Small metalworking firms weld brackets, frames and housings in batches too short for a fixed machine and too many for a hand torch. They need a six-axis laser welding robot arm on its pedestal, with filler wire feed and a two-axis positioner that turns the work. It sells through welding dealers, who set it up in a day and later service it with ordinary tools. It is a middle-priced product.

The cell stands indoors on concrete, in fume, dust and spatter, and works two shifts. The laser source (3 kW, 1,070 nm, 50 µm fibre with QBH plug) and the controller (220 V, single phase) are separate cabinets. Filler wire is 1.2 mm, on D200 spools of 5 kg.

The maker builds machines, with its own machining and welding shop. The volume can't pay for permanent moulds, and only one of its mills takes work longer than 800 mm.

| Target or limit | Value |
|---|---|
| Yearly volume | 200 |
| Reach, first axis to wrist centre | 1,730 mm |
| Load on tool flange | 20 kg, centred 150 mm ahead of it |
| Speed of the three main axes | at least 140°/s |
| Swing of the arm, hoses attached | at least 150° each way |
| Repeatability | ±0.1 mm |
| Load on table, with fixture | 200 kg, centred up to 100 mm above it and 50 mm off its axis |
| Table motion | tilt ±90°, full turn |
| Table height, level | 650 to 800 mm |
| Positioner length | at most 1,400 mm |
| Wire feed | at least 10 m/min |
| Mass | arm 320 kg, everything 760 kg |
| Tool face | ISO 9409-1-50-4-M6 |
| Arm's foot, to suit existing plinths | four M16 on a 335 mm square |
| Arm protection | IP54 |

## Design

## What the reach costs at the shoulder

The links are 170 mm from the first axis (J1) to the shoulder (J2), 710 to the elbow (J3), then 185 up and 830 along to the wrist centre. Stretched out, that is 170 + 710 + √(185² + 830²) = 1,730 mm.

I estimate 42 kg for the upper arm, 58 for the elbow with its drives, 24 for the forearm and 10 for the wrist. Level and stretched, with the full tool load:

- J2: (42×0.33 + 58×0.75 + 24×1.31 + 10×1.56 + 20×1.82) × 9.81 ≈ 1,380 N m
- J3: (58×0.05 + 24×0.60 + 10×0.85 + 20×1.11) × 9.81 ≈ 470 N m

The welding head weighs only about 6 kg. With it, the same sums give about 1,130 and 320 N m.

## Choices that shape the cell

| Question | Chosen | Rejected, and why |
|---|---|---|
| Fibre, water and gas | 30 mm sleeve outside the arm | Through the forearm: the 34 mm reducer bore keeps 27 inside its guard tube |
| J1 motor | Beside the axis, geared to a hollow reducer | On the axis: it closes the way for the harness |
| Shoulder weight | Carried by the drive | Spring balancer: relieves J2, but adds a moving assembly |
| Upper arm | Ductile iron | Aluminium: about 26 kg lighter, but only 84 N m less at J2, and more than twice the bending |
| Positioner | Cradle held at both ends | One-sided arm: 200 kg at 287 mm puts 563 N m across the tilt bearing |
| Table | 244 mm above the tilt axis | On the axis: saves 479 N m, but lifts the axis from 470 to at least 650 mm, and the 319 mm stack below the table face then swings out sideways |

The pedestal is 515 mm high, so J2 stands 995 above the floor. The positioner's centre is 1,180 in front of J1. With the beam vertical at the plate's far edge, the wrist centre is about 1,030 from J2, of 1,560 available.

## Torque, axis by axis

"Motor" is rated torque × ratio × efficiency (0.8 for the cycloidal drives, 0.7 for J4 and J5, 0.65 for J6). The lower of motor and reducer counts.

| Axis | Needed at rest, N m | Motor | Reducer |
|---|---|---|---|
| J1 | no gravity load | 948 | 980 |
| J2 | 1,380 | 1,384 | 1,225 |
| J3 | 470 | 481 | 412 |
| J4, J5 | 56 | 71 | 99, 82 |
| J6 | none for a centred load | 41 | 33 |
| Tilt | 800 | 924 | 1,225 |
| Table | 98 | 963 | 412 |

J4 and J5 need 20 × 9.81 × 0.26, plus about 5 for the wrist. Tilt is 200 × 9.81 × 0.348, plus about 120 for the cradle. J2 and J3 are 13% and 14% over their continuous rating with 20 kg at full stretch. Their peaks of 3,062 and 1,029 N m cover moves, not a long hold. Before release, J2 and J3 therefore need larger reducers, rated above 1,380 and 470 N m, and both also need higher ratios, because on estimated weights their motors have only 4 and 11 N m to spare; 160 and 169°/s against 140 leave room for that. The added weight comes out of the 32 kg that the arm has left, and the load sums must be done again with it. The seats in turret, upper arm and elbow must also be redrawn to suit. The model still has the smaller reducers and the lower ratios.

At 160°/s, J1 turns its motor at 26.67 × 124 = 3,307 rpm, of 3,500. J2 needs 3,227. J3 runs at 169°/s and needs 3,549, of 5,000.

With the load 150 mm ahead of the flange, J4's crossed-roller bearing sees about 290 N m of tilting moment, against 580 rated. J2's whole peak, put on the upper arm's slotted upper section (about 115 cm³), gives roughly 27 MPa. A stop at that peak with the arm upright also pushes about 3,000 N sideways at J2, 0.995 m above the floor, so the pedestal's foot sees about 6,000 N m. The 200 × 8 column has a modulus of about 370 cm³, which makes 16 MPa. Both are sized for stiffness.

## A wrist driven from the forearm

The J5 and J6 motors lie in the forearm, each with a toothed belt under a side cover. J6 goes on through a cross shaft on the J5 axis and a pair of mitre gears. This keeps 3.2 kg of motors out of the wrist, but turning J5 also turns J6, so the controller must correct for it. The gears run in grease behind a lip seal, and a spacer faced at assembly sets their mesh.

## Beam and wire

A 75 mm collimator and a 250 mm lens give a spot of 50 µm × 250/75 = 0.17 mm. The beam is at most 12 mm wide in 24 mm bores. Dowels carry its position from the collision mount to the mirrors.

A push drive on the elbow and a puller on the head move the wire. The puller's 2 N m at 18.85 mm radius gives 106 N. At 600°/s it feeds 11.8 m/min. The last liner bend, R 125, strains the wire's skin by 0.6/125 = 0.48%, about 960 MPa in steel. That is close to the yield of hard-drawn wire, so trial feeds must settle whether the bend has to be wider to keep the wire straight in its guide.

## Pieces and how they are made

At 200 a year, sand castings need only patterns and core boxes, and plate needs only jigs.

| Pieces | Material | Process and what it asks |
|---|---|---|
| Base, turret, upper arm | Ductile iron | Sand-cast; 1.5° draft, 3 mm on machined faces. The upper arm goes on the large mill |
| Elbow, forearm, wrist, covers | Aluminium A356 | Sand-cast with cores; light where the lever is long |
| Pedestal, positioner frame, cradle | Steel S235 | Cut plate and a sawn hollow column, welded; the cradle's plate is bolted on; seats faced |
| J1 gears | 42CrMo4 | Turned, hobbed, induction-hardened |
| Shafts, adapters, tool flange, table | Steel C45 | Turned, drilled |
| Head body, mount plate | Aluminium 6061 | Milled, anodised |
| Cable bushes at J1 | Acetal | Turned with a bell mouth |
| Feeder case, slotted covers | Steel DC01; the covers' flanges S235 | Laser-cut, bent or rolled |

Motors, reducers, bearings, belts, optics, wire drives and connectors are bought. J2 and tilt share one reducer size, J3 and the table another, until J2 and J3 get their larger ones. J1, tilt and table share a 2 kW motor.

## Letting the positioner align itself

Welding can leave the uprights 0.2° out, which is 2.3 mm at the far bearing. The drive reducer therefore sets the tilt axis alone. The idler housing shifts 3 mm each way and is tightened last, and its bearing is self-aligning.

## Hoses that follow the arm

The harness rises through a 54 mm tube in J1 and loops past J2 and J3. The laser sleeve slides in four clamps and is gripped only on the head. An outrigger drops it √(290² + 377²) = 476 mm from J1, outside the base plugs, which reach about 380, into a loop on the floor. The wire conduit is 1,890 mm long, and I estimate that the worst pose needs 1,810. With only 80 to spare, its length must be checked over the whole travel of J2 and J3.

## Assembly and service

Base and turret are joined first and set on the pedestal's dowels. The upper arm, the elbow and a bench-built forearm with wrist follow, then feeder and head. The positioner is built separately. Reamed holes set each axis's zero.

For service, the protective window is a drawer, the wire tip unscrews, and belts are tensioned by sliding their motors. Battery boards keep the encoder counts.

One M12 eye on the elbow, rated for 340 kg, lifts the whole arm of about 288, but only in one folded pose. In any other the arm would swing and pull the eye askew, so an etched stainless plate beside the eye, 36 mm square and held by two M3 screws, shows this pose. The words that forbid lifting in any other aren't in the model yet and must be added. The turret's two eyes lift base and turret alone. The larger reducers call for a new sum of the arm's weight and balance on its eye.

## Check against the brief

| Target | Verdict |
|---|---|
| 200 a year | Met: patterns and cut plate, no permanent moulds |
| Reach | Met: 1,730 mm |
| 20 kg load | Missed for a continuous hold at full stretch (J2, J3); shorter moves to be tested |
| 140°/s | Met by the drives: 160, 160 and 169°/s; with their higher ratios, J2 and J3 must still keep 140 |
| Swing 150° | Joint gives ±165°; hoses to be tested |
| ±0.1 mm | To be tested. J1's gear play alone is 0.24/81/36.75 × 1,730 = 0.14 mm on reversal at full reach, so the J1 gears need less play, or every point an approach from one side |
| 200 kg on table | Met on torque: 800 of 924, 98 of 412 N m |
| Tilt and turn | Joints give ±90° and ±360°, and a plate corner stays 152 mm off the floor; the table motor's conduit is to be tested over the tilt |
| Table height | Met: 714 mm |
| Positioner length | Met: 704 + 413 + 138 = 1,255 mm |
| Wire feed | Met by the puller, 11.8 m/min; the push drive is to be tested at that speed |
| Mass | Estimated 288 and 688 kg, without the larger reducers' added weight; to be weighed |
| Tool face, foot pattern | Met |
| IP54 | To be tested; the side covers have no screw at their noses and rely on soft foam |
| Middle price | Not costed |
| Set-up in a day, ordinary tools | Most screws take hexagon keys, but zeroing needs a setting pin and a two-pin gauge, to be supplied; the day is to be tried with a dealer |
| Two shifts | Not shown: the life of reducers, belts and twisting leads is to be worked out |

Two more weak spots remain. The elbow harness tightens to about R 50 with the arm folded fully back, where it is laid out for R 90; its loop at J3 must be made longer or its clamps moved. With the head on, the controller must also keep the wrist away from the forearm.

design.py (build123d, millimetres) builds the pieces and their assembly, and ends with product, the parts list, where each made piece names the folder of its shop programs. Its other words: bodies: what moves as one, the first standing still; joins: how the copies of a body hold; joints: a tree, each at 0 in the pose drawn; couples: gears, screws, belts and cables; cables: drawn only; order: each copy with the way it comes from, and how far; show: about six seconds of the product at work; stands: false if it is held, hung or bolted down; mounted: what a wall, door or bench holds; yearly: how many are made in a year; spec: the ratings, loads, sizes and flows of such a product; drives: what moves each axis; tools: tool points with their payload. Part 1 of 6:

FILE: design.py
"""Six-axis laser welding robot (1,730 mm, 20 kg) on its pedestal, with wire feed, wobble head and two-axis positioner."""

import math
from bisect import bisect
from functools import cache
from itertools import accumulate
from typing import NamedTuple

from build123d import *


X, Y, Z = Vector(1, 0, 0), Vector(0, 1, 0), Vector(0, 0, 1)
CUT = Mode.SUBTRACT
DRAFT = 1.5
STOCK = 3  # on the machined faces of castings
SKIM = 1  # taken off the faces of weldments
ZERO_PIN, ZERO_GAUGE = 6, 4
SLOT_FLOAT, SLOT_PLAY = 1, 0.02  # of a dowel in its slot: each way along it, and across

# Metric screws: pitch, clearance hole, ISO 4762 head, key and counterbore
PITCH = {3: 0.5, 4: 0.7, 5: 0.8, 6: 1, 8: 1.25, 10: 1.5, 12: 1.75, 16: 2}
CLEAR = {3: 3.4, 4: 4.5, 5: 5.5, 6: 6.6, 8: 9, 10: 11, 12: 13, 16: 18}
HEAD = {3: 5.5, 4: 7, 5: 8.5, 6: 10, 8: 13, 10: 16, 12: 18, 16: 24}
KEY = {3: 2.5, 4: 3, 5: 4, 6: 5, 8: 6, 10: 8, 12: 10, 16: 14}
SINK = {3: 6.5, 4: 8, 5: 10, 6: 11, 8: 15, 10: 18, 12: 20, 16: 26}


# ---------------------------------------------------------------- planes, patterns and plain bodies

def facing(way, x=0, y=0, z=0):
    """A plane at (x, y, z) that looks along way."""
    return Plane((x, y, z), x_dir=Y if abs(way.X) > 0.9 else X, z_dir=way)


def polar(r, degrees):
    return r * math.cos(math.radians(degrees)), r * math.sin(math.radians(degrees))


def ring(count, circle, start=None):
    """Spots on a bolt circle; the first lies half a step off the axis unless start is given."""
    return [polar(circle / 2, (180 / count if start is None else start) + 360 * k / count) for k in range(count)]


def grid(width, height, u=0, v=0):
    return [(u + i * width / 2, v + j * height / 2) for i, j in ((1, 1), (-1, 1), (-1, -1), (1, -1))]


def turned(profile, on=Plane.XY):
    """A solid of revolution about the plane's normal, from a closed outline of (diameter, height)."""
    corners = [p for k, p in enumerate(profile) if p != profile[k - 1]]
    return Solid.revolve(Face(Wire.make_polygon([(d / 2, 0, h) for d, h in corners])), 360, Axis.Z).transform_shape(on.reverse_transform)


def rod(d, low, high, on=Plane.XY, bore=0):
    return turned([(bore, low), (d, low), (d, high), (bore, high)], on)


def block(x0, x1, y0, y1, z0, z1, r=0, along=None):
    """A box between these faces, with its edges, or those along one axis, rounded."""
    box = Solid.make_box(x1 - x0, y1 - y0, z1 - z0, Plane((x0, y0, z0)))
    return box.fillet(r, box.edges().filter_by(along) if along else box.edges()) if r else box


def girdle(circles):
    """The outline of a band stretched round circles (u, v, r), which are listed anticlockwise."""
    touch = []
    for (u0, v0, r0), (u1, v1, r1) in zip(circles, circles[1:] + circles[:1]):
        touch.append(math.degrees(math.atan2(v1 - v0, u1 - u0) - math.acos((r0 - r1) / math.hypot(u1 - u0, v1 - v0))))
    edges = []
    for k, (u, v, r) in enumerate(circles):
        a, b, (u1, v1, r1) = touch[k - 1], touch[k], circles[(k + 1) % len(circles)]
        arc = [Vector(u, v) + Vector(polar(r, t)) for t in (a, a + (b - a) % 360 / 2, b)]
        edges += [Edge.make_three_point_arc(*arc), Edge.make_line(arc[2], Vector(u1, v1) + Vector(polar(r1, b)))]
    return Face(Wire(edges))


def outline(corners):
    """A face from corners (u, v) or (u, v, radius)."""
    face = Face(Wire.make_polygon([c[:2] for c in corners]))
    for u, v, r in (c for c in corners if len(c) > 2):
        face = face.fillet_2d(r, [face.vertices().sort_by_distance((u, v, 0))[0]])
    return face if face.normal_at().Z > 0 else -face


def prism(face, low, high, on=Plane.XY):
    return Solid.extrude(on.offset(low) * face, on.z_dir * (high - low))


def tapered(circles, heights, on, grow=0, r=0):
    """A girdle carried through heights, drawn in by the draft on each side of height 0; r rounds its end edges."""
    wires = [on.offset(h) * girdle([(u, v, s + grow - abs(h) * math.tan(math.radians(DRAFT))) for u, v, s in circles]).outer_wire() for h in heights]
    solid = Solid.make_loft(wires, ruled=True)
    ends = [e for e in solid.edges() if any(h and abs(on.to_local_coords(e @ 0.5).Z - h) < 0.01 for h in (heights[0], heights[-1]))]
    return solid.fillet(r, ends) if r else solid


# ---------------------------------------------------------------- machined features

class Seat(NamedTuple):
    """A round face or bore, cut from `top` above its plane to `depth` below it. `open` is the diameter that is free beforehand, `lead` the chamfer at its mouth."""
    name: str
    on: Plane
    d: float
    depth: float = 0
    open: float = 0
    top: float = 0
    lead: float = 0

    def cutters(self):
        mouth = [(self.d, -self.lead), (self.d + 2 * self.lead + 2, 1), (0, 1)] if self.lead else [(self.d, self.top + 1), (0, self.top + 1)]
        return [turned([(0, -self.depth), (self.d, -self.depth), *mouth], self.on)]


class Groove(NamedTuple):
    """A ring round the diameter `bore`, as wide as its end mill, cut to `depth` below its plane."""
    name: str
    on: Plane
    bore: float
    wide: float
    depth: float

    def cutters(self):
        return [rod(self.bore + 2 * self.wide, -self.depth, 1, self.on, self.bore)]


class Flat(NamedTuple):
    """A rectangular face, or with r a pocket, cut from `top` above its plane to `depth` below it. Of a cored pocket only the walls are cut."""
    name: str
    on: Plane
    width: float
    height: float
    top: float = STOCK
    depth: float = 0
    r: float = 0
    cored: bool = False

    def cutters(self):
        return [prism(outline([(*p, self.r) if self.r else p for p in grid(self.width, self.height)]), -self.depth, self.top + 1, self.on)]


class Holes(NamedTuple):
    """Holes of one size. kind: drill, ream or tap. `sink` is a counterbore (diameter, depth), `top` what stands above the plane, `spare` what is drilled beyond a reamer,
    and `point` the depth of the drill's cone where the floor keeps it."""
    name: str
    on: Plane
    spots: list
    d: float
    depth: float
    kind: str = "drill"
    through: bool = False
    sink: tuple = (0, 0)
    top: float = 0
    fine: float = 0
    spare: float = 1
    point: float = 0

    @property
    def pitch(self):
        return self.fine or PITCH[self.d]

    def cutters(self):
        d, deep, (wide, sunk) = self.d, self.depth + self.through, self.sink
        end = [(0, -deep - self.point), (d, -deep)]
        if self.kind != "drill" and self.spare and not self.through:
            core, deeper = (d - self.pitch, deep + 3 * self.pitch) if self.kind == "tap" else (d - 0.2, deep + self.spare)
            end = [(0, -deeper), (core, -deeper), (core, -deep), (d, -deep)]
        mouth = [(d, -sunk), (wide, -sunk)] if wide else []
        one = turned([*end, *mouth, (wide or d, self.top + 0.5), (0, self.top + 0.5)])
        return [one.moved(place) for place in self.places()]

    def places(self, height=0):
        return [self.on.location * Pos(u, v, height) for u, v in self.spots]

    def heads(self):
        """Where the heads of the screws in these holes bear."""
        return self.places(-self.sink[1])

    def threads(self):
        return [{"male": False, "d": self.d, "pitch": self.pitch, "from": a.position, "to": b.position} for a, b in zip(self.places(), self.places(-self.depth))]


def tapped(name, on, spots, m, depth, through=False, fine=0):
    return Holes(name, on, spots, m, depth, "tap", through, fine=fine)


def stud(d, pitch, start, end):
    """The outside thread of a piece."""
    return {"male": True, "d": d, "pitch": pitch, "from": start, "to": end}


def cleared(name, on, spots, m, depth, sunk=None, top=0):
    """Clearance holes for metric screws, counterbored if sunk is given."""
    return Holes(name, on, spots, CLEAR[m], depth, through=True, sink=(0, 0) if sunk is None else (SINK[m], sunk), top=top)


def reamed(name, on, spots, d, depth, through=False):
    return Holes(name, on, spots, d, depth, "ream", through)


def hole_and_slot(dowels):
    """Takes two dowels that stand in another piece: a reamed hole locates on the first, and a slot that points at it clocks on the second."""
    first, second = (place.position for place in dowels.places())
    along, wide = Plane(second, x_dir=second - first, z_dir=dowels.on.z_dir), dowels.d + SLOT_PLAY
    return [dowels._replace(spots=dowels.spots[:1]), Flat("dowel slot", along, dowels.d + 2 * SLOT_FLOAT, wide, 0, dowels.depth + 0.5 * dowels.through, wide / 2 - 0.1)]


def sunk_clamping(face, spots, t, stock):
    """M8 screws hold a plate on the mill by these holes, with their heads below the face that is cut"""
    return [Holes("clamping recesses", face, spots, SINK[8], 5, top=stock, point=0.3 * SINK[8]), cleared("clamping holes", face, spots, 8, t)]


def zero_hole(on, depth, through=False, d=ZERO_PIN, spare=0):
    """An axis is at its zero when the setting pin, or at the wrist the two-pin gauge, enters this hole and its mate in the next link."""
    return Holes("zero hole", on, [(0, 0)], d, depth, "ream", through, spare=spare)


class Key(NamedTuple):
    """A DIN 6885 parallel key on the -y side of a shaft along Z."""
    shaft: float
    wide: float
    high: float
    sunk: float
    long: float = 10

    def seat(self, z):
        return Flat("keyway", Plane((0, -self.shaft / 2, z), x_dir=Z, z_dir=-Y), self.long, self.wide, 0, self.sunk, self.wide / 2 - 0.1)

    def place(self, z):
        return self.seat(z).on.offset(-self.sunk).location

    def solid(self):
        return prism(pad(self.long, self.wide, self.wide / 2 - 0.1), 0, self.high)

    def groove(self, low, high):
        """The keyway of the hub."""
        return block(-self.wide / 2 - 0.01, self.wide / 2 + 0.01, self.sunk - self.high - self.shaft / 2 - 0.3, 0, low, high)


PULLEY_KEY, MITRE_KEY, TUBE_KEY = Key(14, 5, 5, 3), Key(12, 4, 4, 2.5), Key(40, 5, 3, 1.9)


def machine(*features):
    """Cuts features out of the piece that is being built."""
    for feature in features:
        add(feature.cutters(), mode=CUT)


# ---------------------------------------------------------------- turned and sheet pieces

class Round(NamedTuple):
    """A turned piece about Z: outside and bore as steps (diameter, from, to), with a second diameter for a cone. Its sharp corners are chamfered by `edge`."""
    outside: list
    bore: list = []
    edge: float = 0.5

    def line(self, inside=False):
        """The corners (diameter, height) of the outside or of the bore, from the bottom up."""
        steps, sign = (self.bore, -1) if inside else (self.outside, 1)
        points = []
        for k, (d, low, high, *cone) in enumerate(steps):
            e = cone[0] if cone else d
            below = steps[k - 1][3 if len(steps[k - 1]) > 3 else 0] if k else d - sign * 9
            above = steps[k + 1][0] if k + 1 < len(steps) else e - sign * 9
            c = 0 if cone or not d else min(self.edge, (high - low) / 4)
            a, b = (0 if not c or rise <= c else rise if rise < c + 0.25 else c for rise in ((d - below) * sign / 2, (e - above) * sign / 2))
            points += [(round(d - 2 * a * sign, 3), low), (d, low + a), (e, high - b), (round(e - 2 * b * sign, 3), high)]
        return [p for k, p in enumerate(points) if not k or p != points[k - 1]]

    def section(self):
        inner = self.line(True) or [(0, self.outside[0][1]), (0, self.outside[-1][2])]
        return outline([(d / 2, h) for d, h in self.line() + inner[::-1]])


def lathe(shape, *features):
    """A turned piece, with what is drilled or milled afterwards."""
    with BuildPart() as part:
        revolve(Plane.XZ * shape.section(), Axis.Z)
        machine(*features)
    return part.part


class Bend(NamedTuple):
    """A bend along the line a to b, in the middle of its allowance. What lies left of the line folds up by angle."""
    a: tuple
    b: tuple
    angle: float
    radius: float


def k_factor(radius, t):
    return 0.38 if radius <= t else 0.43 if radius <= 3 * t else 0.5


def allowance(angle, radius, t):
    return math.radians(abs(angle)) * (radius + k_factor(radius, t) * t)


class Sheet(NamedTuple):
    """A piece cut from sheet: its blank, thickness, bends (outermost first), and what is drilled or milled afterwards."""
    blank: Face
    t: float
    bends: list = []
    features: list = []

    def solids(self):
        rest, done = self.blank, []
        for a, b, angle, radius in self.bends:
            line = Plane(Vector(a), x_dir=Vector(b) - Vector(a), z_dir=Z)
            half = allowance(angle, radius, self.t) / 2
            band = lambda low, high: rest & (line * outline(grid(9000, high - low, 0, (low + high) / 2)))
            axis = Axis(line.from_local_coords((0, -half, radius + self.t if angle > 0 else -radius)), line.x_dir * math.copysign(1, angle))
            turn = lambda solid: solid.moved(Pos(line.y_dir * -2 * half)).rotate(axis, abs(angle))
            done = [(p, turn(s) if line.to_local_coords(p).Y > half else s) for p, s in done]
            done += [(line.origin, turn(prism(f, 0, self.t))) for f in band(half, 3000).faces()]
            for zone in band(-half, half).faces():
                span = line.to_local_coords(zone).bounding_box()
                edge = Face(Wire.make_polygon([line.from_local_coords((u, -half, w)) for u, w in grid(span.size.X, self.t, span.center().X, self.t / 2)]))
                done.append((line.origin, Solid.revolve(edge, abs(angle), axis)))
            rest = band(-3000, -half).faces()[0]
        return [prism(rest, 0, self.t), *(s for _, s in done)]


def fold(sheet):
    """A sheet piece, bent and machined."""
    with BuildPart() as part:
        add(sheet.solids())
        machine(*sheet.features)
    return part.part


def disc(d, u=0, v=0):
    return Face(Wire.make_circle(d / 2, Plane((u, v, 0))))


def slot(length, width, u=0, v=0, angle=0):
    """An oblong hole, length over all."""
    du, dv = polar((length - width) / 2, angle)
    return girdle([(u - du, v - dv, width / 2), (u + du, v + dv, width / 2)])


def pad(width, height, r, u=0, v=0):
    return outline([(*p, r) if r else p for p in grid(width, height, u, v)])


def pierced(face, *holes):
    """A blank less its holes; each is a face, or (diameter, spots)."""
    return face.cut(*[f for h in holes for f in ([disc(h[0], *p) for p in h[1]] if isinstance(h, tuple) else [h])]).faces()[0]


def top(t):
    """The upper face of a plate."""
    return Plane.XY.offset(t)


# ---------------------------------------------------------------- lofted links

def section(x, y0, y1, z, n, slope):
    """The outline across X at x: y0 to y1 wide and z high to each side. n: 2 is an ellipse, 6 nearly square. Both halves lean in by slope, the draft."""
    y, half, edges = (y0 + y1) / 2, (y1 - y0) / 2, []
    for high in (z, -z):
        lean = min(slope * z, 0.6 * half)
        turns = [k * math.pi / 400 for k in range(401)]
        rise = [abs(math.sin(t)) ** (2 / n) if 0 < k < 400 else 0 for k, t in enumerate(turns)]
        fine = [Vector(x, y + (half - lean * r) * math.copysign(abs(math.cos(t)) ** (2 / n), math.cos(t)), high * r) for t, r in zip(turns, rise)]
        run = [0, *accumulate((b - a).length for a, b in zip(fine, fine[1:]))]
        spots = [(bisect(run, s := run[-1] * k / 12) - 1, s) for k in range(1, 12)]
        points = [fine[0], *(fine[i] + (fine[i + 1] - fine[i]) * ((s - run[i]) / (run[i + 1] - run[i])) for i, s in spots), fine[-1]]
        ways = [Vector(0, -lean, way * high).normalized() * (run[-1] / 12) for way in (1, -1)]
        edges.append(Edge.make_spline(points, ways, parameters=list(range(13)), scale=False))
    return Wire(edges)


def flowing(rows, on, count=28):
    """A smooth solid along the plane's X through rows (x, y0, y1, z, n), taken at even steps on curves that never overshoot them."""
    steps = [math.hypot(b[0] - a[0], max(abs(v - u) for u, v in zip(a[1:4], b[1:4]))) for a, b in zip(rows, rows[1:])]
    rates = [[(v - u) / h for u, v in zip(a, b)] for a, b, h in zip(rows, rows[1:], steps)]
    slopes = [rates[0], *([2 * p * q / (p + q) if p * q > 0 else 0 for p, q in zip(a, b)] for a, b in zip(rates, rates[1:])), rates[-1]]
    wires = []
    for i in range(count):
        s, k = i * sum(steps) / (count - 1), 0
        while k < len(steps) - 1 and s > steps[k]:
            s, k = s - steps[k], k + 1
        t, h = s / steps[k], steps[k]
        row = [(1 + 2 * t) * (1 - t) ** 2 * a + t * (1 - t) ** 2 * h * p + t * t * (3 - 2 * t) * b + t * t * (t - 1) * h * q for a, b, p, q in zip(rows[k], rows[k + 1], slopes[k], slopes[k + 1])]
        wires.append(on * section(*row, math.tan(math.radians(DRAFT))))
    return Solid.make_loft(wires)


def blend(part, radius, chosen):
    """Fillets the edges of the piece being built whose middles pass the test."""
    fillet([e for e in part.edges() if chosen(e @ 0.5)], radius)


# ---------------------------------------------------------------- axes

PEDESTAL = 515  # floor to the base's face
SHOULDER_OUT, SHOULDER_UP = 170, 480  # J1 to J2
UPPER_ARM = 710  # J2 to J3
ELBOW_UP, FOREARM = 185, 830  # J3 to J4, and on to the wrist centre
WRIST = 110  # wrist centre to the tool flange
WRIST_DOWN = 30
TURRET_UP = 152  # base's face to the turret's underside
J2_UP = SHOULDER_UP - TURRET_UP
POSITIONER_OUT, TILT_UP = 1180, 470

AT_BASE = Pos(0, 0, PEDESTAL)
AT_TURRET = AT_BASE * Pos(0, 0, TURRET_UP)
AT_ARM = AT_TURRET * Pos(0, -SHOULDER_OUT, J2_UP)
AT_ELBOW = AT_ARM * Pos(0, 0, UPPER_ARM)
AT_FOREARM = AT_ELBOW * Pos(0, -FOREARM, ELBOW_UP)
AT_WRIST = AT_FOREARM * Rot(WRIST_DOWN, 0, 0)
AT_TILT = Pos(0, -POSITIONER_OUT, TILT_UP)


# ---------------------------------------------------------------- standard parts

@cache
def make_screw(m, length, kind="ISO4762"):
    """ISO 4762 socket cap, ISO 7380 button head or ISO 4026 set screw."""
    tip = min(0.12 * m, 0.6)
    shank = [(0, -length), (m - 2 * tip, -length), (m, tip - length), (m, 0)]
    head = {"ISO4762": [(HEAD[m], 0), (HEAD[m], 0.9 * m), (0.9 * HEAD[m], m), (0, m)],
            "ISO7380": [(1.9 * m, 0), (1.9 * m, 0.08 * m), (1.7 * m, 0.22 * m), (0.8 * m, 0.55 * m), (0, 0.55 * m)]}.get(kind, [(0, 0)])
    with BuildPart() as part:
        add(turned(shank + head))
        with BuildSketch(top(head[-1][1])):
            RegularPolygon((KEY[m] if kind == "ISO4762" else m / 2) / 2, 6, major_radius=False)
        extrude(amount=-0.55 * m if kind == "ISO4762" else -0.35 * m, mode=CUT)
    return part.part


def revolved(*profiles, less=()):
    """A bought part made of solids of revolution about Z."""
    with BuildPart() as part:
        add([turned(p) for p in profiles])
        machine(*less)
    return part.part


def hoop(bore, d, low, high):
    return [(bore, low), (d, low), (d, high), (bore, high)]


def make_inner_ring(bore, d, width):
    return revolved(hoop(bore, bore + 0.32 * (d - bore), 0, width))


def make_outer_ring(bore, d, width):
    """The outer ring of a sealed ball bearing, with its balls and seals."""
    seal, race = bore + 0.32 * (d - bore) + 0.1, d - 0.3 * (d - bore)
    return revolved([(race, 0), (d, 0), (d, width), (race, width), (race, width - 0.3), (seal, width - 0.3), (seal, 0.3), (race, 0.3)])


def make_o_ring(bore, cord):
    with BuildPart() as part:
        Torus((bore + cord) / 2, cord / 2)
    return part.part


def make_lip_seal(shaft, d, wide):
    """DIN 3760, with its open side, which faces the grease, at z = 0."""
    step = (d - shaft) / 3
    return revolved([(shaft, wide / 8), (shaft + 0.8 * step, wide / 8), (shaft + 1.2 * step, 0.6 * wide), (d - step, 0.6 * wide), (d - step, 0), (d, 0), (d, wide), (shaft + 0.8 * step, wide), (shaft, wide / 3)])


def make_washer(bore, d, t):
    return revolved(hoop(bore, d, 0, t))


def make_dowel(d, length):
    return revolved([(0, 0), (0.8 * d, 0), (d, 0.1 * d), (d, length - 0.1 * d), (0.8 * d, length), (0, length)])


def make_key(key):
    with BuildPart() as part:
        add(key.solid())
    return part.part


def make_stop_pad(d=26, high=10):
    """Steel stop pin with a polyurethane sleeve, on an M16 stud."""
    with BuildPart() as part:
        add(turned([(0, -16), (16, -16), (16, 0), (d, 0), (d, high - 1), (d - 2, high), (0, high)]))
        with BuildSketch(top(high)):
            RegularPolygon(4, 6, major_radius=False)
        extrude(amount=-6, mode=CUT)
    return part.part


def make_anchor(grip):
    """Wedge anchor M16 with washer and nut; what lies in the floor is left off"""
    with BuildPart() as part:
        add([turned([(0, -grip), (16, -grip), (16, 18), (14, 19), (0, 19)]), rod(30, 0, 3)])
        with BuildSketch(top(3)):
            RegularPolygon(12, 6, major_radius=False)
        extrude(amount=13)
    return part.part


def make_earth_lug():
    """Ring terminal for M6, with its barrel toward +y."""
    with BuildPart() as part:
        add([rod(12, 0, 1), block(-3, 3, 0, 12, 0, 1), rod(5.6, 10, LUG_END[1], facing(Y, z=LUG_END[2]))])
        add(rod(6.4, 0, 1), mode=CUT)
    return part.part


def barb(d, wall):
    """The outline of a rubber shank that snaps behind a wall."""
    return [(d - 0.5, -wall - 2), (d + 1.6, -wall - 0.2), (d + RUBBER_GRIP, -wall - 0.2), (d + RUBBER_GRIP, 0)]


def make_grommet(d, long, head, leads):
    """Split rubber grommet for a hole of diameter d, with head and barb or as a plain sleeve; leads are (diameter, place)."""
    shank = [(0, -long - 2), *barb(d, long), (head, 0), (head, 2), (head - 2, 3), (0, 3)] if head else hoop(0, d + RUBBER_GRIP, -long, 0)
    return revolved(shank, less=[Holes("lead", top(3), [at], size + 0.2, long + 5, through=True) for size, at in leads])


def make_clinch_nut():
    """M4, self-clinching."""
    return revolved([(4, -0.9), (5.4, -0.9), (5.4, 0), (7.9, 0), (7.9, 2), (4, 2)])


def make_union(m, tube, tail=0, thread=5, bore=0):
    """Push-in fitting for a tube; in a bulkhead it has a barbed tail for the tube inside."""
    with BuildPart() as part:
        add(turned([(0, -thread), (m, -thread), (m, 0), (tube + 4, 0), (tube + 4, 14), (tube + 2, 14), (tube + 2, 16), (tube + 5, 16), (tube + 5, 18), (0, 18)]))
        with BuildSketch():
            RegularPolygon(max(m + 3, tube + 5) / 2, 6, major_radius=False)
        extrude(amount=5)
        if tail:
            add(turned([(0, -thread - tail), (tube - 2, -thread - tail), (tube - 0.8, -thread - tail / 2), (tube - 1.8, -thread - tail / 2), (tube - 1.8, -thread), (0, -thread)]))
        add([rod(bore or tube - 3, -thread - tail, 10), rod(tube, 10, 18)], mode=CUT)
    return part.part


def make_gland(m, lead, thread):
    """Gland whose cap nut closes a collet on a lead or conduit."""
    with BuildPart() as part:
        add(turned([(0, -thread), (m, -thread), (m, 0), (m + 3, 0), (m + 3, m / 2 + 11), (m - 1, m / 2 + 15), (0, m / 2 + 15)]))
        with BuildSketch():
            RegularPolygon(m / 2 + 2, 6, major_radius=False)
        extrude(amount=5)
        add([rod(lead, 2, m / 2 + 15), rod(min(lead, m - 6), -thread, 2)], mode=CUT)
    return part.part


def make_lock_nut(m):
    with BuildPart() as part:
        with BuildSketch():
            RegularPolygon(m / 2 + 2.5, 6, major_radius=False)
            Circle(m / 2, mode=CUT)
        extrude(amount=LOCK_NUT)
    return part.part


def make_user_socket():
    """Round 16-pin panel socket, M20 x 1.5."""
    return revolved([(0, -5), (20, -5), (20, 0), (26, 0), (26, 3), (22, 3), (22, 16), (17, 16), (17, 6), (0, 6)])


def make_lifting_eye():
    """DIN 580 M12."""
    with BuildPart() as part:
        add(turned([(0, -20), (12, -20), (12, 0), (30, 0), (30, 5), (16, 10), (0, 10)]))
        with Locations(Pos(0, 0, 27.5) * Rot(90, 0, 0)):
            Torus(21, 6)
    return part.part


HOSE, HOSE_CLAMP_UP = 30, 24  # the laser sleeve, and its middle above a clamp's foot
HARNESS = 28  # nine leads and two gas tubes pack to 24; the rest is their sleeve and room to slide
SMALL_GLAND, LARGE_GLAND, LOCK_NUT = (12, 6, 8), (32, 28, 10), 4  # thread, lead or conduit, and thread length
LUG_END, RUBBER_GRIP, UNION_TAIL = (0, 22, 3), 0.5, 10
SEAL_CORD, SEAL_STEP = 1.5, 1.2  # O-rings round a pilot, and the depth of their step
FACE_CORD, FACE_STEP = 2, 1.6  # O-rings under a reducer's output face
BEARING_SEAT, BEARING_GRIP = 0.008, 0.012  # shafts k5, housings M7


def make_hose_clamp(bore=HOSE + 4):
    """Lined clamp on an M8 stud; the laser sleeve slides in the widest size."""
    with BuildPart() as part:
        add(turned([(0, -10), (8, -10), (8, 0), (16, 0), (16, 7), (0, 7)]))
        add(rod(HOSE + 10, -7, 7, facing(Y, z=HOSE_CLAMP_UP), bore))
    return part.part


def make_standoff(high=8):
    """M3 hexagon spacer, male and female."""
    with BuildPart() as part:
        with BuildSketch():
            RegularPolygon(2.75, 6, major_radius=False)
        extrude(amount=high)
        add(rod(3, -4, 0))
        add(rod(3, high - 6, high), mode=CUT)
    return part.part


# ---------------------------------------------------------------- servo motors: flange at z = 0, shaft toward +z, plugs toward +y

class Servo(NamedTuple):
    label: str
    frame: int
    length: int
    pilot: int
    circle: int
    m: int
    flange: int
    shaft: int
    reach: int
    grams: int
    torque: float
    plug: int

    def bolts(self):
        return cleared("flange bolts", facing(-Z, z=-self.flange), ring(4, self.circle), self.m, self.flange)

    def outline(self):
        return (pad(self.frame, self.frame, 0) & disc(self.circle + 2 * self.m + 1)).faces()[0]

    def end_hole(self):
        return tapped("shaft end", top(self.reach), [(0, 0)], 6 if self.m > 5 else 4, 15 if self.m > 5 else 8)

    def plugs(self):
        """Where the power and brake lead and the encoder lead end."""
        if not self.plug:
            return [Vector(12, self.frame / 2 - 3.5, w - 0.9 * self.length) for w in (3, -3)]
        return [Vector(0, self.frame / 2 + self.plug, -f * self.length) for f in (0.7, 0.9)]


# Short-frame motors of a robot series, ordered with the shaft lengths given here
SERVO_3KW = Servo("AC servo motor 3 kW 220 V 14 A, 3500 rpm at most, frame 130, 24 V brake, 17-bit multi-turn encoder", 130, 170, 110, 145, 8, 12, 22, 45, 11500, 14.3, 24)
SERVO_2KW = Servo("AC servo motor 2 kW 220 V 10 A, 3500 rpm at most, frame 130, 24 V brake, 17-bit multi-turn encoder", 130, 155, 110, 145, 8, 12, 22, 45, 9000, 9.55, 24)
SERVO_1K5 = Servo("AC servo motor 1.5 kW 220 V 8 A, 5000 rpm at most, frame 100, 24 V brake, 17-bit multi-turn encoder", 100, 152, 95, 115, 8, 10, 19, 40, 5900, 4.77, 22)
SERVO_400 = Servo("AC servo motor 400 W 220 V 2.8 A, 6000 rpm at most, frame 60, 24 V brake, 17-bit multi-turn encoder", 60, 110, 50, 70, 5, 7, 14, 22, 1600, 1.27, 0)
KEY_WIDE, KEY_PROUD = 6, 2.5  # DIN 6885 key on the larger shafts


def fluted(across, low, high, ribbed=False):
    """A square motor frame, whose corners are fluted for the flange's screws."""
    grooves = [Rot(0, 0, a) * disc(across / 16, across * 0.51, k * across / 7) for a in range(0, 360, 90) for k in (-1, 0, 1)] * ribbed
    return prism(pierced(pad(across, across, 0), (0.42 * across, grid(across, across)), *grooves), low, high)


def make_stator(s):
    """Flange, frame and windings; its end shields carry the rotor's bearings."""
    with BuildPart() as part:
        add(prism(s.outline(), -s.flange, 0))
        add(rod(s.pilot - 0.04, 0, 3 if s.m < 8 else 5))
        add(fluted(s.frame - 1, -0.6 * s.length, -s.flange, ribbed=True))
        add([rod(s.shaft + 1.06, -0.6 * s.length, 6), rod(0.52 * s.frame, -0.54 * s.length, -s.flange - 4)], mode=CUT)
        machine(s.bolts())
    return part.part


def make_rotor(s):
    """Shaft with magnets, brake disc and encoder disc; it has a key, and on the small size a flat for the set screw."""
    d, long = s.shaft + 1, s.length
    with BuildPart() as part:
        add([rod(d, -0.9 * long, 3), rod(s.shaft - 0.02, 3, s.reach), rod(0.5 * s.frame, -0.54 * long + 0.1, -s.flange - 4.1)])
        add([rod(0.6 * s.frame, -0.68 * long, -0.64 * long), rod(0.4 * s.frame, -0.88 * long, -0.87 * long)])
        if s.m < 8:
            add(block(-9, 9, s.shaft / 2 - 1, 9, 5, s.reach), mode=CUT)
            add(PULLEY_KEY.solid().moved(PULLEY_KEY.place(s.reach - 7)))
        else:
            add(block(-KEY_WIDE / 2, KEY_WIDE / 2, 0, s.shaft / 2 + KEY_PROUD, 14, s.reach - 2))
        machine(s.end_hole())
    return part.part


def make_brake(s):
    with BuildPart() as part:
        add(fluted(s.frame, -0.8 * s.length, -0.6 * s.length))
        if s.plug:
            add(rod(24, s.frame / 2 - 2, s.frame / 2 + s.plug, facing(Y, z=s.plugs()[0].Z)))
        add([rod(s.shaft + 2, -0.8 * s.length, 0), rod(0.64 * s.frame, -0.68 * s.length - 0.3, -0.64 * s.length + 0.3)], mode=CUT)
    return part.part


def make_encoder(s):
    with BuildPart() as part:
        with BuildSketch(top(-s.length)):
            Circle(0.41 * s.frame)
        extrude(amount=0.2 * s.length)
        blend(part, s.frame / 16, lambda p: p.Z < 0.1 - s.length)
        if s.plug:
            add(rod(18, 0.35 * s.frame, s.frame / 2 + s.plug, facing(Y, z=s.plugs()[1].Z)))
        else:
            add(block(-12, 12, 18, s.frame / 2, -0.9 * s.length - 6.5, -0.9 * s.length + 6.5))
        add(rod(0.5 * s.frame, -0.92 * s.length, 0), mode=CUT)
        add([rod(s.m, -1, s.m / 2, facing(Z, *at, -s.length)).cut(rod(0.7 * s.m, s.m / 8, s.m, facing(Z, *at, -s.length))) for at in ring(4, 0.6 * s.frame)], mode=CUT)  # the cap's sunk screws
    return part.part


# ---------------------------------------------------------------- cycloidal reducers: output face at z = 0, motor toward -z

class Cycloid(NamedTuple):
    label: str
    d: int
    pilot: int
    out: int
    front: int
    flange: int
    rear: int
    case_circle: int
    case_m: int
    out_circle: int
    out_count: int
    out_m: int
    adapter: int
    boss: int
    servo: Servo
    grams: int
    ratio: int
    port_m: int

    def case_spots(self):
        return ring(16, self.case_circle)

    def out_holes(self):
        return tapped("output bolts", Plane.XY, ring(self.out_count, self.out_circle), self.out_m, 21)

    def back(self):
        return -self.front - self.flange

    def seat(self):
        return self.back() - self.adapter

    def motor(self):
        return self.seat() - ADAPTER_BOSS

    def races(self):
        """Where the two main bearings stand."""
        return [-10 - RACE, self.back() - self.rear + 8]


ADAPTER_BOSS, RACE = 8, 10
BIG = Cycloid("cycloidal reducer size 125, 121:1, 1225 N m", 221, 186, 168, 46, 22, 12, 203, 10, 136, 12, 12, 26, 170, SERVO_3KW, 13900, 121, 8)
SMALL = Cycloid("cycloidal reducer size 42, 126:1, 412 N m", 159, 130, 116, 37, 18, 10, 147, 6, 86, 9, 10, 22, 132, SERVO_1K5, 6300, 126, 6)


def make_cycloid_case(r):
    end, (a, b), pilot = r.back() - r.rear, r.races(), r.pilot - 0.04
    return revolved([(r.out + 0.1, -4), (pilot, -4), (pilot, -r.front), (r.d - 0.04, -r.front), (r.d - 0.04, r.back()), (pilot, r.back()), (pilot, end), (r.out + 6, end),
                     (r.out + 6, b + RACE), (r.out - 4, b + RACE), (r.out - 4, a), (r.out + 6, a), (r.out + 6, a + RACE + 1), (r.out + 0.1, a + RACE + 1)],
                    less=[cleared("case bolts", top(-r.front), r.case_spots(), r.case_m, r.flange)])


def make_cycloid_bearing(r):
    """One of the angular-contact pair."""
    return revolved(hoop(r.out - 11.95, r.out + 6, 0, RACE))


def make_cycloid_output(r):
    """The carrier, with the cranks and cycloid discs inside it."""
    end, (a, b), bore = r.back() - r.rear + 1, r.races(), r.servo.shaft + 15
    return revolved([(bore, 0), (r.out - 0.04, 0), (r.out - 0.04, a + RACE + 0.03), (r.out - 12, a + RACE + 0.03), (r.out - 12, b - 0.03), (r.out, b - 0.03), (r.out, end), (bore, end)], less=[r.out_holes()])


def make_input_gear(r, s, longer=0):
    """The reducer's input gear, keyed on the motor's shaft and drawn in the motor's frame."""
    with BuildPart() as part:
        add(rod(r.servo.shaft + 14, 6, s.reach + 12 + longer))
        add([rod(s.shaft, 0, s.reach), rod(CLEAR[6], 0, s.reach + 12), rod(SINK[6], s.reach + 12, s.reach + 13 + longer), block(-KEY_WIDE / 2 - 0.02, KEY_WIDE / 2 + 0.02, 0, s.shaft / 2 + KEY_PROUD + 0.3, 0, s.reach)], mode=CUT)
    return part.part


def sealed_bore(d, low, high, mouth):
    """The steps of a pilot bore with an O-ring at its lower (-1) or upper (1) mouth."""
    return [(d, low, high - SEAL_STEP), (d + 4, high - SEAL_STEP, high)] if mouth > 0 else [(d + 4, low, low + SEAL_STEP), (d, low + SEAL_STEP, high)]


def sealed_seat(name, on, d, depth, free=0):
    """The same, milled."""
    return [Seat(f"{name}, O-ring step", on, d + 4, SEAL_STEP, free), Seat(name, on.offset(-SEAL_STEP), d, depth - SEAL_STEP, free, lead=0.3)]


def adapter_shape(r):
    """Between a reducer's flange (z = 0) and its motor, whose boss keeps the motor's bolts out of the grease."""
    low, floor = -r.adapter - ADAPTER_BOSS, -r.rear - 2
    return Round([(r.boss, low, -r.adapter), (r.d - 0.5, -r.adapter, 0)], [*sealed_bore(r.servo.pilot, low, floor, -1), *sealed_bore(r.pilot, floor, 0, 1)], 0.3)


def adapter_holes(r):
    face = facing(-Z, z=-r.adapter)
    return [cleared("case bolts", face, r.case_spots(), r.case_m, r.adapter), tapped("motor bolts", face.offset(ADAPTER_BOSS), ring(4, r.servo.circle), r.servo.m, 10), adapter_port(r)]


def adapter_port(r):
    """Grease goes in beside the motor, through the gears, and out at the plug on the output side."""
    back = r.adapter + ADAPTER_BOSS
    return tapped("grease inlet", facing(-Z, z=-back), [((r.servo.frame + r.boss) / 4, 0)], r.port_m, back - r.rear - 2, True)


def make_large_motor_adapter():
    return lathe(adapter_shape(BIG), *adapter_holes(BIG))


def make_small_motor_adapter():
    return lathe(adapter_shape(SMALL), *adapter_holes(SMALL))


# ---------------------------------------------------------------- strain-wave reducers of the wrist: output face at z = 0

class Wave(NamedTuple):
    label: str
    d: int
    nose: int
    tail: int
    out: int
    front: int
    flange: int
    length: int
    circle: int
    m: int
    out_circle: int
    out_m: int
    shaft: int
    reach: int
    grams: int

    def case_holes(self):
        return cleared("case bolts", top(-self.front), ring(8, self.circle, 0), self.m, self.flange)

    def out_holes(self):
        return tapped("output bolts", Plane.XY, ring(8, self.out_circle), self.out_m, 9)


WAVE_J5 = Wave("strain wave reducer size 25, high torque, simple unit 110 x 37, 80:1, 82 N m, with input shaft", 110, 85, 85, 60, 30, 7, 37, 101, 4, 42, 6, 14, 52, 1310)
WAVE_J6 = Wave("strain wave reducer size 20, 50:1, 33 N m, with input shaft", 93, 70, 72, 56, 13, 7, 46, 82, 5, 44, 4, 12, 86, 950)
KEY_FROM_END = 8


def make_wave_case(w):
    """Housing with the circular spline."""
    back, d = -w.front - w.flange, w.out
    return revolved([(d + 0.1, -4), (w.nose - 0.04, -4), (w.nose - 0.04, -w.front), (w.d, -w.front), (w.d, back), (w.tail - 0.04, back), (w.tail - 0.04, -w.length), (w.shaft + 1.06, -w.length),
                     (w.shaft + 1.06, 6 - w.length), (d + 0.1, 6 - w.length), (d + 0.1, -15), (d + 9, -15), (d + 9, -7), (d + 0.1, -7)], less=[w.case_holes()])


def make_crossed_roller(d):
    """Crossed-roller ring round an output of diameter d."""
    return revolved(hoop(d - 2.95, d + 9, 0, 8))


def make_flexspline(w):
    """Output flange and cup."""
    d = w.out - 0.04
    return revolved([(0, 0), (d, 0), (d, -6.97), (w.out - 3, -6.97), (w.out - 3, -15.03), (d, -15.03), (d, 7 - w.length), (d - 3, 7 - w.length), (d - 3, -17), (0, -17)], less=[w.out_holes()])


def make_wave_generator(w, loose_key=None):
    """Its key comes fitted, unless a spacer has to pass over the shaft first, up to a collar."""
    with BuildPart() as part:
        add([rod(w.out - 4, 6.05 - w.length, -17.05), rod(w.shaft + 1, -w.length, 7 - w.length), rod(w.shaft - 0.02, -w.reach, -w.length)])
        add(block(-9, 9, w.shaft / 2 - 1, 9, -w.reach, 15 - w.reach), mode=CUT)
        if loose_key:
            add(rod(w.shaft + 4, -w.length - 1, -w.length - 0.2))
            machine(loose_key.seat(KEY_FROM_END - w.reach))
        else:
            add(PULLEY_KEY.solid().moved(PULLEY_KEY.place(KEY_FROM_END - w.reach)))
    return part.part


# ---------------------------------------------------------------- 5M toothed belts and their pulleys

BELT_WIDE, PULLEY_WIDE, PULLEY_UP = 10, 14, 8  # the last: a motor's flange to its pulley
WRIST_TEETH, J4_MOTOR_TEETH, J4_TEETH = 22, 25, 40


def pulley_radius(teeth):
    return teeth * 5 / (2 * math.pi) - 0.57


def pulley_screw(teeth, bore):
    """The set screw's hole, from the rim down to the bore."""
    return tapped("set screw", facing(Y, y=pulley_radius(teeth), z=PULLEY_WIDE / 2), [(0, 0)], 4, pulley_radius(teeth) - bore / 2, True)


def make_pulley(teeth, bore):
    r = pulley_radius(teeth)
    with BuildPart() as part:
        with BuildSketch(top(1.5)):
            Circle(r)
            with PolarLocations(r - 0.6, teeth):
                Circle(1.55, mode=CUT)
        extrude(amount=PULLEY_WIDE - 3)
        add([rod(2 * r + 5, 0, 1.5), rod(2 * r + 5, PULLEY_WIDE - 1.5, PULLEY_WIDE)])
        add([rod(bore, 0, PULLEY_WIDE), (TUBE_KEY if bore == TUBE_KEY.shaft else PULLEY_KEY).groove(0, PULLEY_WIDE)], mode=CUT)
        machine(pulley_screw(teeth, bore))
    return part.part


def make_belt(driven, driver, span):
    """Round a pulley at the origin and a second one at x = span; its teeth are drawn on the free runs."""
    a, b = pulley_radius(driven), pulley_radius(driver)
    lean = math.degrees(math.asin((a - b) / span))
    with BuildPart() as part:
        with BuildSketch(top((PULLEY_WIDE - BELT_WIDE) / 2)):
            add(girdle([(0, 0, a + 1.7), (span, 0, b + 1.7)]))
            add(girdle([(0, 0, a + 0.02), (span, 0, b + 0.02)]), mode=CUT)
            with Locations(*[Rot(0, 0, -s * lean) * Pos(u, s * (a - 0.5)) for s in (1, -1) for u in range(15, span - 12, 5)]):
                Circle(1.45)
        extrude(amount=BELT_WIDE)
    return part.part


# ---------------------------------------------------------------- pedestal

COLUMN, COLUMN_WALL, COLUMN_CORNER = 200, 8, 12
FOOT_PLATE, FOOT_THICK, TOP_PLATE, TOP_THICK = 450, 15, 400, 22
GUSSET_OUT, GUSSET_UP, GUSSET_THICK = 100, 125, 10
COLUMN_LONG = PEDESTAL - FOOT_THICK - TOP_THICK
BASE_BOLTS, FOOT_ANCHORS = grid(335, 335), grid(FOOT_PLATE - 60, FOOT_PLATE - 60)
BASE_DOWELS, BASE_JACKS = [(130, -170), (-170, 130)], [(-130, -170), (170, 130)]

FOOT_SHEET = Sheet(pierced(pad(FOOT_PLATE, FOOT_PLATE, 12), (CLEAR[16], FOOT_ANCHORS), (20, [(0, 0)])), FOOT_THICK)
# The top is faced after welding, flat within 0.1; the weld pulls its corners by about 0.8 of the 3 that come off
TOP_SHEET = Sheet(pad(TOP_PLATE, TOP_PLATE, 20), TOP_THICK + STOCK, features=[
    *sunk_clamping(top(TOP_THICK), grid(270, 270), TOP_THICK, STOCK), Flat("base seat", top(TOP_THICK), TOP_PLATE + 4, TOP_PLATE + 4),
    tapped("base bolts", top(TOP_THICK), BASE_BOLTS, 16, TOP_THICK, True), Holes("dowels", top(TOP_THICK), BASE_DOWELS, 12, TOP_THICK, "ream", True)])
GUSSET_SHEET = Sheet(outline([(0, 0), (GUSSET_OUT, 0), (GUSSET_OUT, 10), (10, GUSSET_UP), (0, GUSSET_UP)]), GUSSET_THICK)


def make_pedestal_foot():
    return fold(FOOT_SHEET)


def make_pedestal_top():
    return fold(TOP_SHEET)


def make_pedestal_gusset():
    return fold(GUSSET_SHEET)


def make_pedestal_column():
    with BuildPart() as part:
        with BuildSketch():
            RectangleRounded(COLUMN, COLUMN, COLUMN_CORNER)
            RectangleRounded(COLUMN - 2 * COLUMN_WALL, COLUMN - 2 * COLUMN_WALL, COLUMN_CORNER - COLUMN_WALL, mode=CUT)
        extrude(amount=COLUMN_LONG)
    return part.part


# ---------------------------------------------------------------- J1 reducer and gears, from the turret's underside

J1_LABEL = "hollow cycloidal reducer size 100C, 36.75:1 from input to carrier, 980 N m"
J1_CASE, J1_PILOT, J1_CARRIER, J1_FLANGE, J1_DEEP = 250, 199, 176, 24, 60
J1_MOTOR_ANGLE, J1_MOTOR_UP = 110, 70
J1_MODULE, J1_PINION_TEETH, J1_GEAR_TEETH, J1_BACKLASH = 2, 24, 81, 0.12
J1_CENTRES = J1_MODULE * (J1_PINION_TEETH + J1_GEAR_TEETH) / 2
J1_GEAR_LOW, J1_GEAR_HIGH, J1_HUB = 25, 45, 20
J1_CASE_SPOTS = ring(15, 226, J1_MOTOR_ANGLE)[1:]  # none under the pinion
J1_CARRIER_HOLES = tapped("carrier bolts", facing(-Z, z=-J1_DEEP), ring(9, 132), 12, 21)
J1_INPUT_HOLES = tapped("gear screws", top(J1_HUB), ring(6, 86), 5, 7.9, True)
J1_RACES = [-46, -19]
J1_MOTOR = Plane((*polar(J1_CENTRES, J1_MOTOR_ANGLE), J1_MOTOR_UP), x_dir=(*polar(1, J1_MOTOR_ANGLE), 0), z_dir=-Z)
CABLE_TUBE, CABLE_TUBE_BORE = 60, 54
CARRIER_SEAL, CARRIER_OUTER_SEAL = 72, 160  # the carrier stands in grease, so its bolts lie between two O-rings
TUBE_SEAL, MAIN_SEAL = (CABLE_TUBE - 0.1, 75, 8), (200, 230, 15)  # shaft, seat and width of the lip seals that close the grease room above and below
BUSH_BORE, BUSH_D, BUSH_SHANK, BUSH_RIM, BUSH_FLARE = CABLE_TUBE_BORE - 1, 70, 6, 2, 7  # a bell-mouthed bush covers each lip of the cable tube; the upper one turns with the turret


def make_j1_case():
    """Its lower end is ground as the main seal's track."""
    (a, b), d, pilot, track = J1_RACES, J1_CARRIER, J1_PILOT - 0.04, MAIN_SEAL[0]
    return revolved([(80.06, 12), (pilot, 12), (pilot, 0), (J1_CASE, 0), (J1_CASE, -J1_FLANGE), (track, -J1_FLANGE), (track, 7 - J1_DEEP), (track - 3, 4 - J1_DEEP), (d + 6, 4 - J1_DEEP), (d + 6, a + RACE), (d - 4, a + RACE),
                     (d - 4, b), (d + 6, b), (d + 6, 2), (80.06, 2)], less=[cleared("case bolts", Plane.XY, J1_CASE_SPOTS, 10, J1_FLANGE)])


def make_j1_bearing():
    return revolved(hoop(J1_CARRIER - 11.95, J1_CARRIER + 6, 0, RACE))


def make_j1_carrier():
    (a, b), d = J1_RACES, J1_CARRIER
    return revolved([(68, -J1_DEEP), (d - 0.04, -J1_DEEP), (d - 0.04, a - 0.03), (d - 12, a - 0.03), (d - 12, b + RACE + 0.03), (d, b + RACE + 0.03), (d, 0), (88, 0), (88, -42), (68, -42)], less=[J1_CARRIER_HOLES])


def make_j1_input():
    return revolved([(64, -40), (86, -40), (86, 1.95), (80, 1.95), (80, 12.1), (100, 12.1), (100, J1_HUB), (69.96, J1_HUB), (69.96, J1_HUB + 4), (64, J1_HUB + 4)], less=[J1_INPUT_HOLES])


def tooth_gaps(module, teeth, backlash):
    """The outline of an involute gear of 20 degrees, with a tooth on +x."""
    pitch, pressure = module * teeth / 2, math.radians(20)
    base, root, tip = pitch * math.cos(pressure), pitch - 1.25 * module, pitch + module
    inv = lambda r: (t := math.sqrt(max(r * r / base / base - 1, 0))) - math.atan(t)
    half = lambda r: math.degrees((math.pi * module / 2 - backlash) / (2 * pitch) + inv(pitch) - inv(r))
    radii, edges = [root + (tip - root) * k / 4 for k in range(5)], []
    for k in range(teeth):
        a, step = 360 * k / teeth, 360 / teeth
        edges += [Edge.make_spline([Vector(polar(r, a - half(r))) for r in radii]), Edge.make_three_point_arc(polar(tip, a - half(tip)), polar(tip, a), polar(tip, a + half(tip))),
                  Edge.make_spline([Vector(polar(r, a + half(r))) for r in radii[::-1]]), Edge.make_line(polar(root, a + half(root)), polar(root, a + step - half(root)))]
    return Face(Wire(edges))


def gear(blank, teeth, low, high, *features):
    with BuildPart() as part:
        revolve(Plane.XZ * blank.section(), Axis.Z)
        add(prism(pierced(disc(J1_MODULE * (teeth + 4)), tooth_gaps(J1_MODULE, teeth, J1_BACKLASH)), low, high), mode=CUT)
        machine(*features)
    return part.part


CENTRE_GEAR = Round([(100, J1_HUB, J1_GEAR_LOW), (J1_MODULE * (J1_GEAR_TEETH + 2) + 0.02, J1_GEAR_LOW, J1_GEAR_HIGH)], [(70, J1_HUB, J1_GEAR_HIGH)])
CENTRE_GEAR_HOLES = cleared("gear screws", top(J1_GEAR_HIGH), J1_INPUT_HOLES.spots, 5, J1_GEAR_HIGH - J1_HUB, 6)
PINION_LOW, PINION_HIGH = J1_MOTOR_UP - J1_GEAR_HIGH - 1, J1_MOTOR_UP - J1_GEAR_LOW + 1
PINION = Round([(40, 8, PINION_LOW), (J1_MODULE * (J1_PINION_TEETH + 2) + 0.02, PINION_LOW, PINION_HIGH)], [(SERVO_2KW.shaft, 8, PINION_HIGH)])

PINION_SCREW = tapped("set screw", facing(-X, -20, z=16), [(0, 0)], 6, 20 - SERVO_2KW.shaft / 2, True)
PINION_KEYWAY = SERVO_2KW.shaft / 2 + KEY_PROUD + 0.3


def make_j1_centre_gear():
    return gear(CENTRE_GEAR, J1_GEAR_TEETH, J1_GEAR_LOW, J1_GEAR_HIGH, CENTRE_GEAR_HOLES)


def make_j1_pinion():
    with BuildPart() as part:
        add(gear(PINION, J1_PINION_TEETH, PINION_LOW, PINION_HIGH, PINION_SCREW))
        add(block(0, PINION_KEYWAY, -KEY_WIDE / 2, KEY_WIDE / 2, 0, PINION_HIGH), mode=CUT)
    return part.part


# ---------------------------------------------------------------- base

BASE_FOOT, BASE_FOOT_THICK, BASE_DRUM, BASE_TOP = 390, 22, 368, 147
BASE_BACK, BASE_BOX, BASE_ROOM = 280, 290, 336
DECK_TOP = TURRET_UP - J1_DEEP
DECK_UNDER = DECK_TOP - 22
STOP_CIRCLE, STOP_POST, J1_BUFFER = 148, 128, (34, 20)  # in a runaway the buffer's pin bends at 46 kN, and is renewed; its striker bears 115 kN
J1_ZERO, J2_ZERO, J3_ZERO = 208, 141, 99.5  # from each axis to its zero holes
PLATE_UP, PLATE_WIDE, PLATE_HIGH, PLATE_THICK = 72, 264, 124, 5
PLATE_SCREWS = [(u, v) for u in (-122, 0, 122) for v in (-53, 53)]
WINDOW = (226, 88)
BASE_UNDER, BASE_REAR, BASE_DECK = facing(-Z), facing(Y, y=BASE_BACK, z=PLATE_UP), facing(-Z, z=DECK_UNDER)
mirrored = lambda spots: [(u, -v) for u, v in spots]  # the same spots, seen from the other side
BASE_BOLT_HOLES = cleared("base bolts", top(BASE_FOOT_THICK), BASE_BOLTS, 16, BASE_FOOT_THICK, 1)
CARRIER_BOLTS = cleared("carrier bolts", BASE_DECK, J1_CARRIER_HOLES.spots, 12, DECK_TOP - DECK_UNDER, top=0)
BASE_STOP = tapped("stop pad", top(STOP_POST), [(0, STOP_CIRCLE)], 16, 20)
BASE_JACK_HOLES = tapped("jacking holes", top(BASE_FOOT_THICK), BASE_JACKS, 12, BASE_FOOT_THICK, True)
BASE_CLAMP_HOLES = tapped("cable clamp", BASE_DECK, [(-32, -126), (58, -126)], 6, 10)
BASE_EARTH = tapped("earth screw", BASE_DECK, [(110, -90)], 6, 10)
BASE_PLATE_HOLES = tapped("plate screws", BASE_REAR, PLATE_SCREWS, 5, 11)
# Grease goes in at the turret's plugs, down through gears and reducer into the gallery under the main seal, and out through the deck
GALLERY, SEAL_FLOOR, OUTLET_UP = MAIN_SEAL[1] - 8, DECK_TOP + 6, DECK_UNDER + 9
CUP_TOP, CUP_D, DRAIN_AT = SEAL_FLOOR + MAIN_SEAL[2], MAIN_SEAL[1] + 20, (MAIN_SEAL[0] + GALLERY) / 4
BASE_OUTLET = tapped("grease outlet", facing(-X, 2 - BASE_DRUM / 2, 0, OUTLET_UP), [(0, 0)], 10, 12)
BASE_DRAIN = Holes("drain", top(DECK_TOP + 3), [(-DRAIN_AT, 0)], 8.5, DECK_TOP + 3 - OUTLET_UP)
BASE_GREASE_WAY = Holes("grease way", BASE_OUTLET.on, [(0, 0)], BASE_DRAIN.d, BASE_DRUM / 2 + 1 - DRAIN_AT, point=0.3 * BASE_DRAIN.d)
BASE_FEATURES = [
    Flat("foot", facing(-Z, y=45), BASE_FOOT + 4, BASE_FOOT + 94, 6), Seat("deck, underside", BASE_DECK, 174, 0, 54, STOCK), CARRIER_BOLTS,
    Holes("dowels", BASE_UNDER, mirrored(BASE_DOWELS), 12, BASE_FOOT_THICK, "ream", True),
    Seat("seal cup", top(CUP_TOP), CUP_D + 4, 0, GALLERY - 2, STOCK), Seat("main seal seat", top(CUP_TOP), MAIN_SEAL[1], MAIN_SEAL[2], GALLERY - 4, lead=1),
    Seat("deck", top(DECK_TOP + 3), GALLERY, 0, 170, STOCK), BASE_DRAIN, Seat("carrier pilot", top(DECK_TOP + 3), J1_CARRIER, 3, 54, lead=0.5),
    Seat("O-ring seat", top(DECK_TOP), CARRIER_SEAL + 2 * FACE_CORD, FACE_STEP, 54), Groove("O-ring groove", top(DECK_TOP), CARRIER_OUTER_SEAL, 3, FACE_STEP),
    Seat("cable tube bore", top(DECK_TOP - FACE_STEP), CABLE_TUBE, DECK_TOP - DECK_UNDER - 1, 54, lead=0.5), BASE_BOLT_HOLES,
    Seat("stop post", facing(Z, y=STOP_CIRCLE, z=STOP_POST), 36, 0, 0, STOCK), BASE_STOP, zero_hole(facing(Z, y=J1_ZERO, z=BASE_TOP), 7, spare=1),
    Flat("connector face", BASE_REAR, BASE_BOX + 4, BASE_TOP + 12, 6), BASE_PLATE_HOLES]


@cache
def base_outside():
    """The foot, drum and connector box, with the well for the reducer and the cup for its seal."""
    with BuildPart() as part:
        with BuildSketch(top(-STOCK)):
            RectangleRounded(BASE_FOOT, BASE_FOOT, 24)
        extrude(amount=BASE_FOOT_THICK + STOCK, taper=2)
        blend(part, 5, lambda p: p.Z > BASE_FOOT_THICK - 0.1)
        with BuildSketch(top(-STOCK)) as plan:
            Circle(BASE_DRUM / 2)
            Rectangle(BASE_BOX, BASE_BACK + 5.8, align=(Align.CENTER, Align.MIN))
            fillet(plan.vertices().filter_by_position(Axis.Y, 50, 150), 60)
            fillet(plan.vertices().group_by(Axis.Y)[-1], 10)
        extrude(amount=BASE_TOP + STOCK, taper=DRAFT)
        blend(part, 5, lambda p: p.Z > BASE_TOP - 0.1)
        blend(part, 6, lambda p: abs(p.Z - BASE_FOOT_THICK) < 0.1 and abs(p.X) < BASE_BOX / 2 + 5 and abs(p.Y) < BASE_DRUM / 2)
        with BuildSketch(Plane.XZ) as well:
            Polygon((0, SEAL_FLOOR), (GALLERY / 2 - 2, SEAL_FLOOR), (GALLERY / 2, CUP_TOP + STOCK), (CUP_D / 2, CUP_TOP + STOCK), (CUP_D / 2 + 1.5, DECK_TOP - 4),
                    (BASE_ROOM / 2 - 3, DECK_TOP - 4), (BASE_ROOM / 2, BASE_TOP + 9), (0, BASE_TOP + 9), align=None)
            fillet(well.vertices().group_by(Axis.Y)[0], 6)
        revolve(axis=Axis.Z, mode=CUT)
        add(tapered([(0, STOP_CIRCLE, 18), (0, STOP_CIRCLE + 12, 16)], (0, STOP_POST + STOCK - 80), top(80)))
        add(tapered([(u, v, 2) for u, v in grid(24, 20, 0, CUP_D / 2 + 8)], (0, CUP_TOP - STOCK - 80), top(80)))  # rib from the seal's cup to the post
    return part.part


@cache
def base_room():
    """Under the deck, and back to the connector plate"""
    with BuildPart() as part:
        add(turned([(0, -10), (BASE_ROOM, -10), (BASE_ROOM - 4, DECK_UNDER - 8), (BASE_ROOM - 20, DECK_UNDER), (172, DECK_UNDER), (160, DECK_UNDER - STOCK), (54, DECK_UNDER - STOCK), (54, DECK_TOP + STOCK), (170, DECK_TOP + STOCK), (170, DECK_TOP + 7), (0, DECK_TOP + 7)]))
        add(block(-128, 128, 60, BASE_BACK - 16, 11, BASE_TOP - 13, 12).cut(rod(BASE_ROOM + 26, DECK_UNDER - 1, BASE_TOP)))
        add(prism(pad(*WINDOW, 14), -30, 12, BASE_REAR))
    return part.part


def make_base():
    with BuildPart() as part:
        add(base_outside())
        add(base_room(), mode=CUT)
        machine(*BASE_FEATURES, BASE_JACK_HOLES, BASE_CLAMP_HOLES, BASE_EARTH, BASE_GREASE_WAY, BASE_OUTLET)
    return part.part


GEAR_ROOF = J1_MOTOR_UP - 4
TUBE_LONG, TUBE_COLLAR = TURRET_UP + GEAR_ROOF - BUSH_SHANK - 1 - DECK_UNDER, BUSH_SHANK + 2.5
J1_TUBE = Round([(BUSH_D + 8, -TUBE_COLLAR, 0), (CABLE_TUBE + 0.09, 0, 22), (CABLE_TUBE + 0.09, 22, 24, TUBE_SEAL[0]), (TUBE_SEAL[0], 24, TUBE_LONG)],
                [(BUSH_D, -TUBE_COLLAR, -2), (CABLE_TUBE_BORE, -2, TUBE_LONG)])
J1_BUSH = Round([(BUSH_D + 0.1, -BUSH_SHANK, 0), (BUSH_D + 5, 0, BUSH_RIM)], [(BUSH_BORE, -BUSH_SHANK, BUSH_RIM)], 0.3)


def make_j1_cable_tube():
    return lathe(J1_TUBE)


def make_j1_cable_bush():
    with BuildPart() as part:
        with BuildSketch(Plane.XZ) as half:
            add(J1_BUSH._replace(bore=[]).section())
            Rectangle(BUSH_BORE, 4 * BUSH_SHANK, mode=CUT)
            fillet(half.vertices().group_by(Axis.Y)[-1].sort_by(Axis.X)[0], BUSH_FLARE)
        revolve(axis=Axis.Z)
    return part.part


# The leads through J1: diameter, place (x, z) in the base's clamp, place (x, y) in the tube, and place (x, z) in the turret's clamp
LEAD_CIRCLE = 21
BUNDLE = {"harness": (HARNESS, (-4, 25), (-4, -10), None), "J1 power": (10, (23, 22), polar(LEAD_CIRCLE, 40), (136, 74)), "J1 encoder": (6, (37, 22), polar(LEAD_CIRCLE, 14), (152, 74)),
          "J2 power": (10, (23, 36), polar(LEAD_CIRCLE, -45), (136, 58)), "J2 encoder": (6, (37, 36), polar(LEAD_CIRCLE, -20), (152, 58)), "monitor": (4, (31, 47), polar(LEAD_CIRCLE, -3), (156, 86))}
LOWER_CLAMP_BOLTS = cleared("screws", facing(-Z, z=DECK_UNDER - 12), BASE_CLAMP_HOLES.spots, 6, 12)


def make_lower_cable_clamp():
    (left, y), (right, _) = mirrored(BASE_CLAMP_HOLES.spots)
    with BuildPart() as part:
        add([block(left + 10, right - 10, y - 8, y + 8, 6, DECK_UNDER, 4, Axis.Y), block(left - 8, right + 8, y - 8, y + 8, DECK_UNDER - 12, DECK_UNDER)])
        add([rod(d + 0.4, -9, 9, facing(Y, x, y, z)) for d, (x, z), *_ in BUNDLE.values()], mode=CUT)
        machine(LOWER_CLAMP_BOLTS)
    return part.part
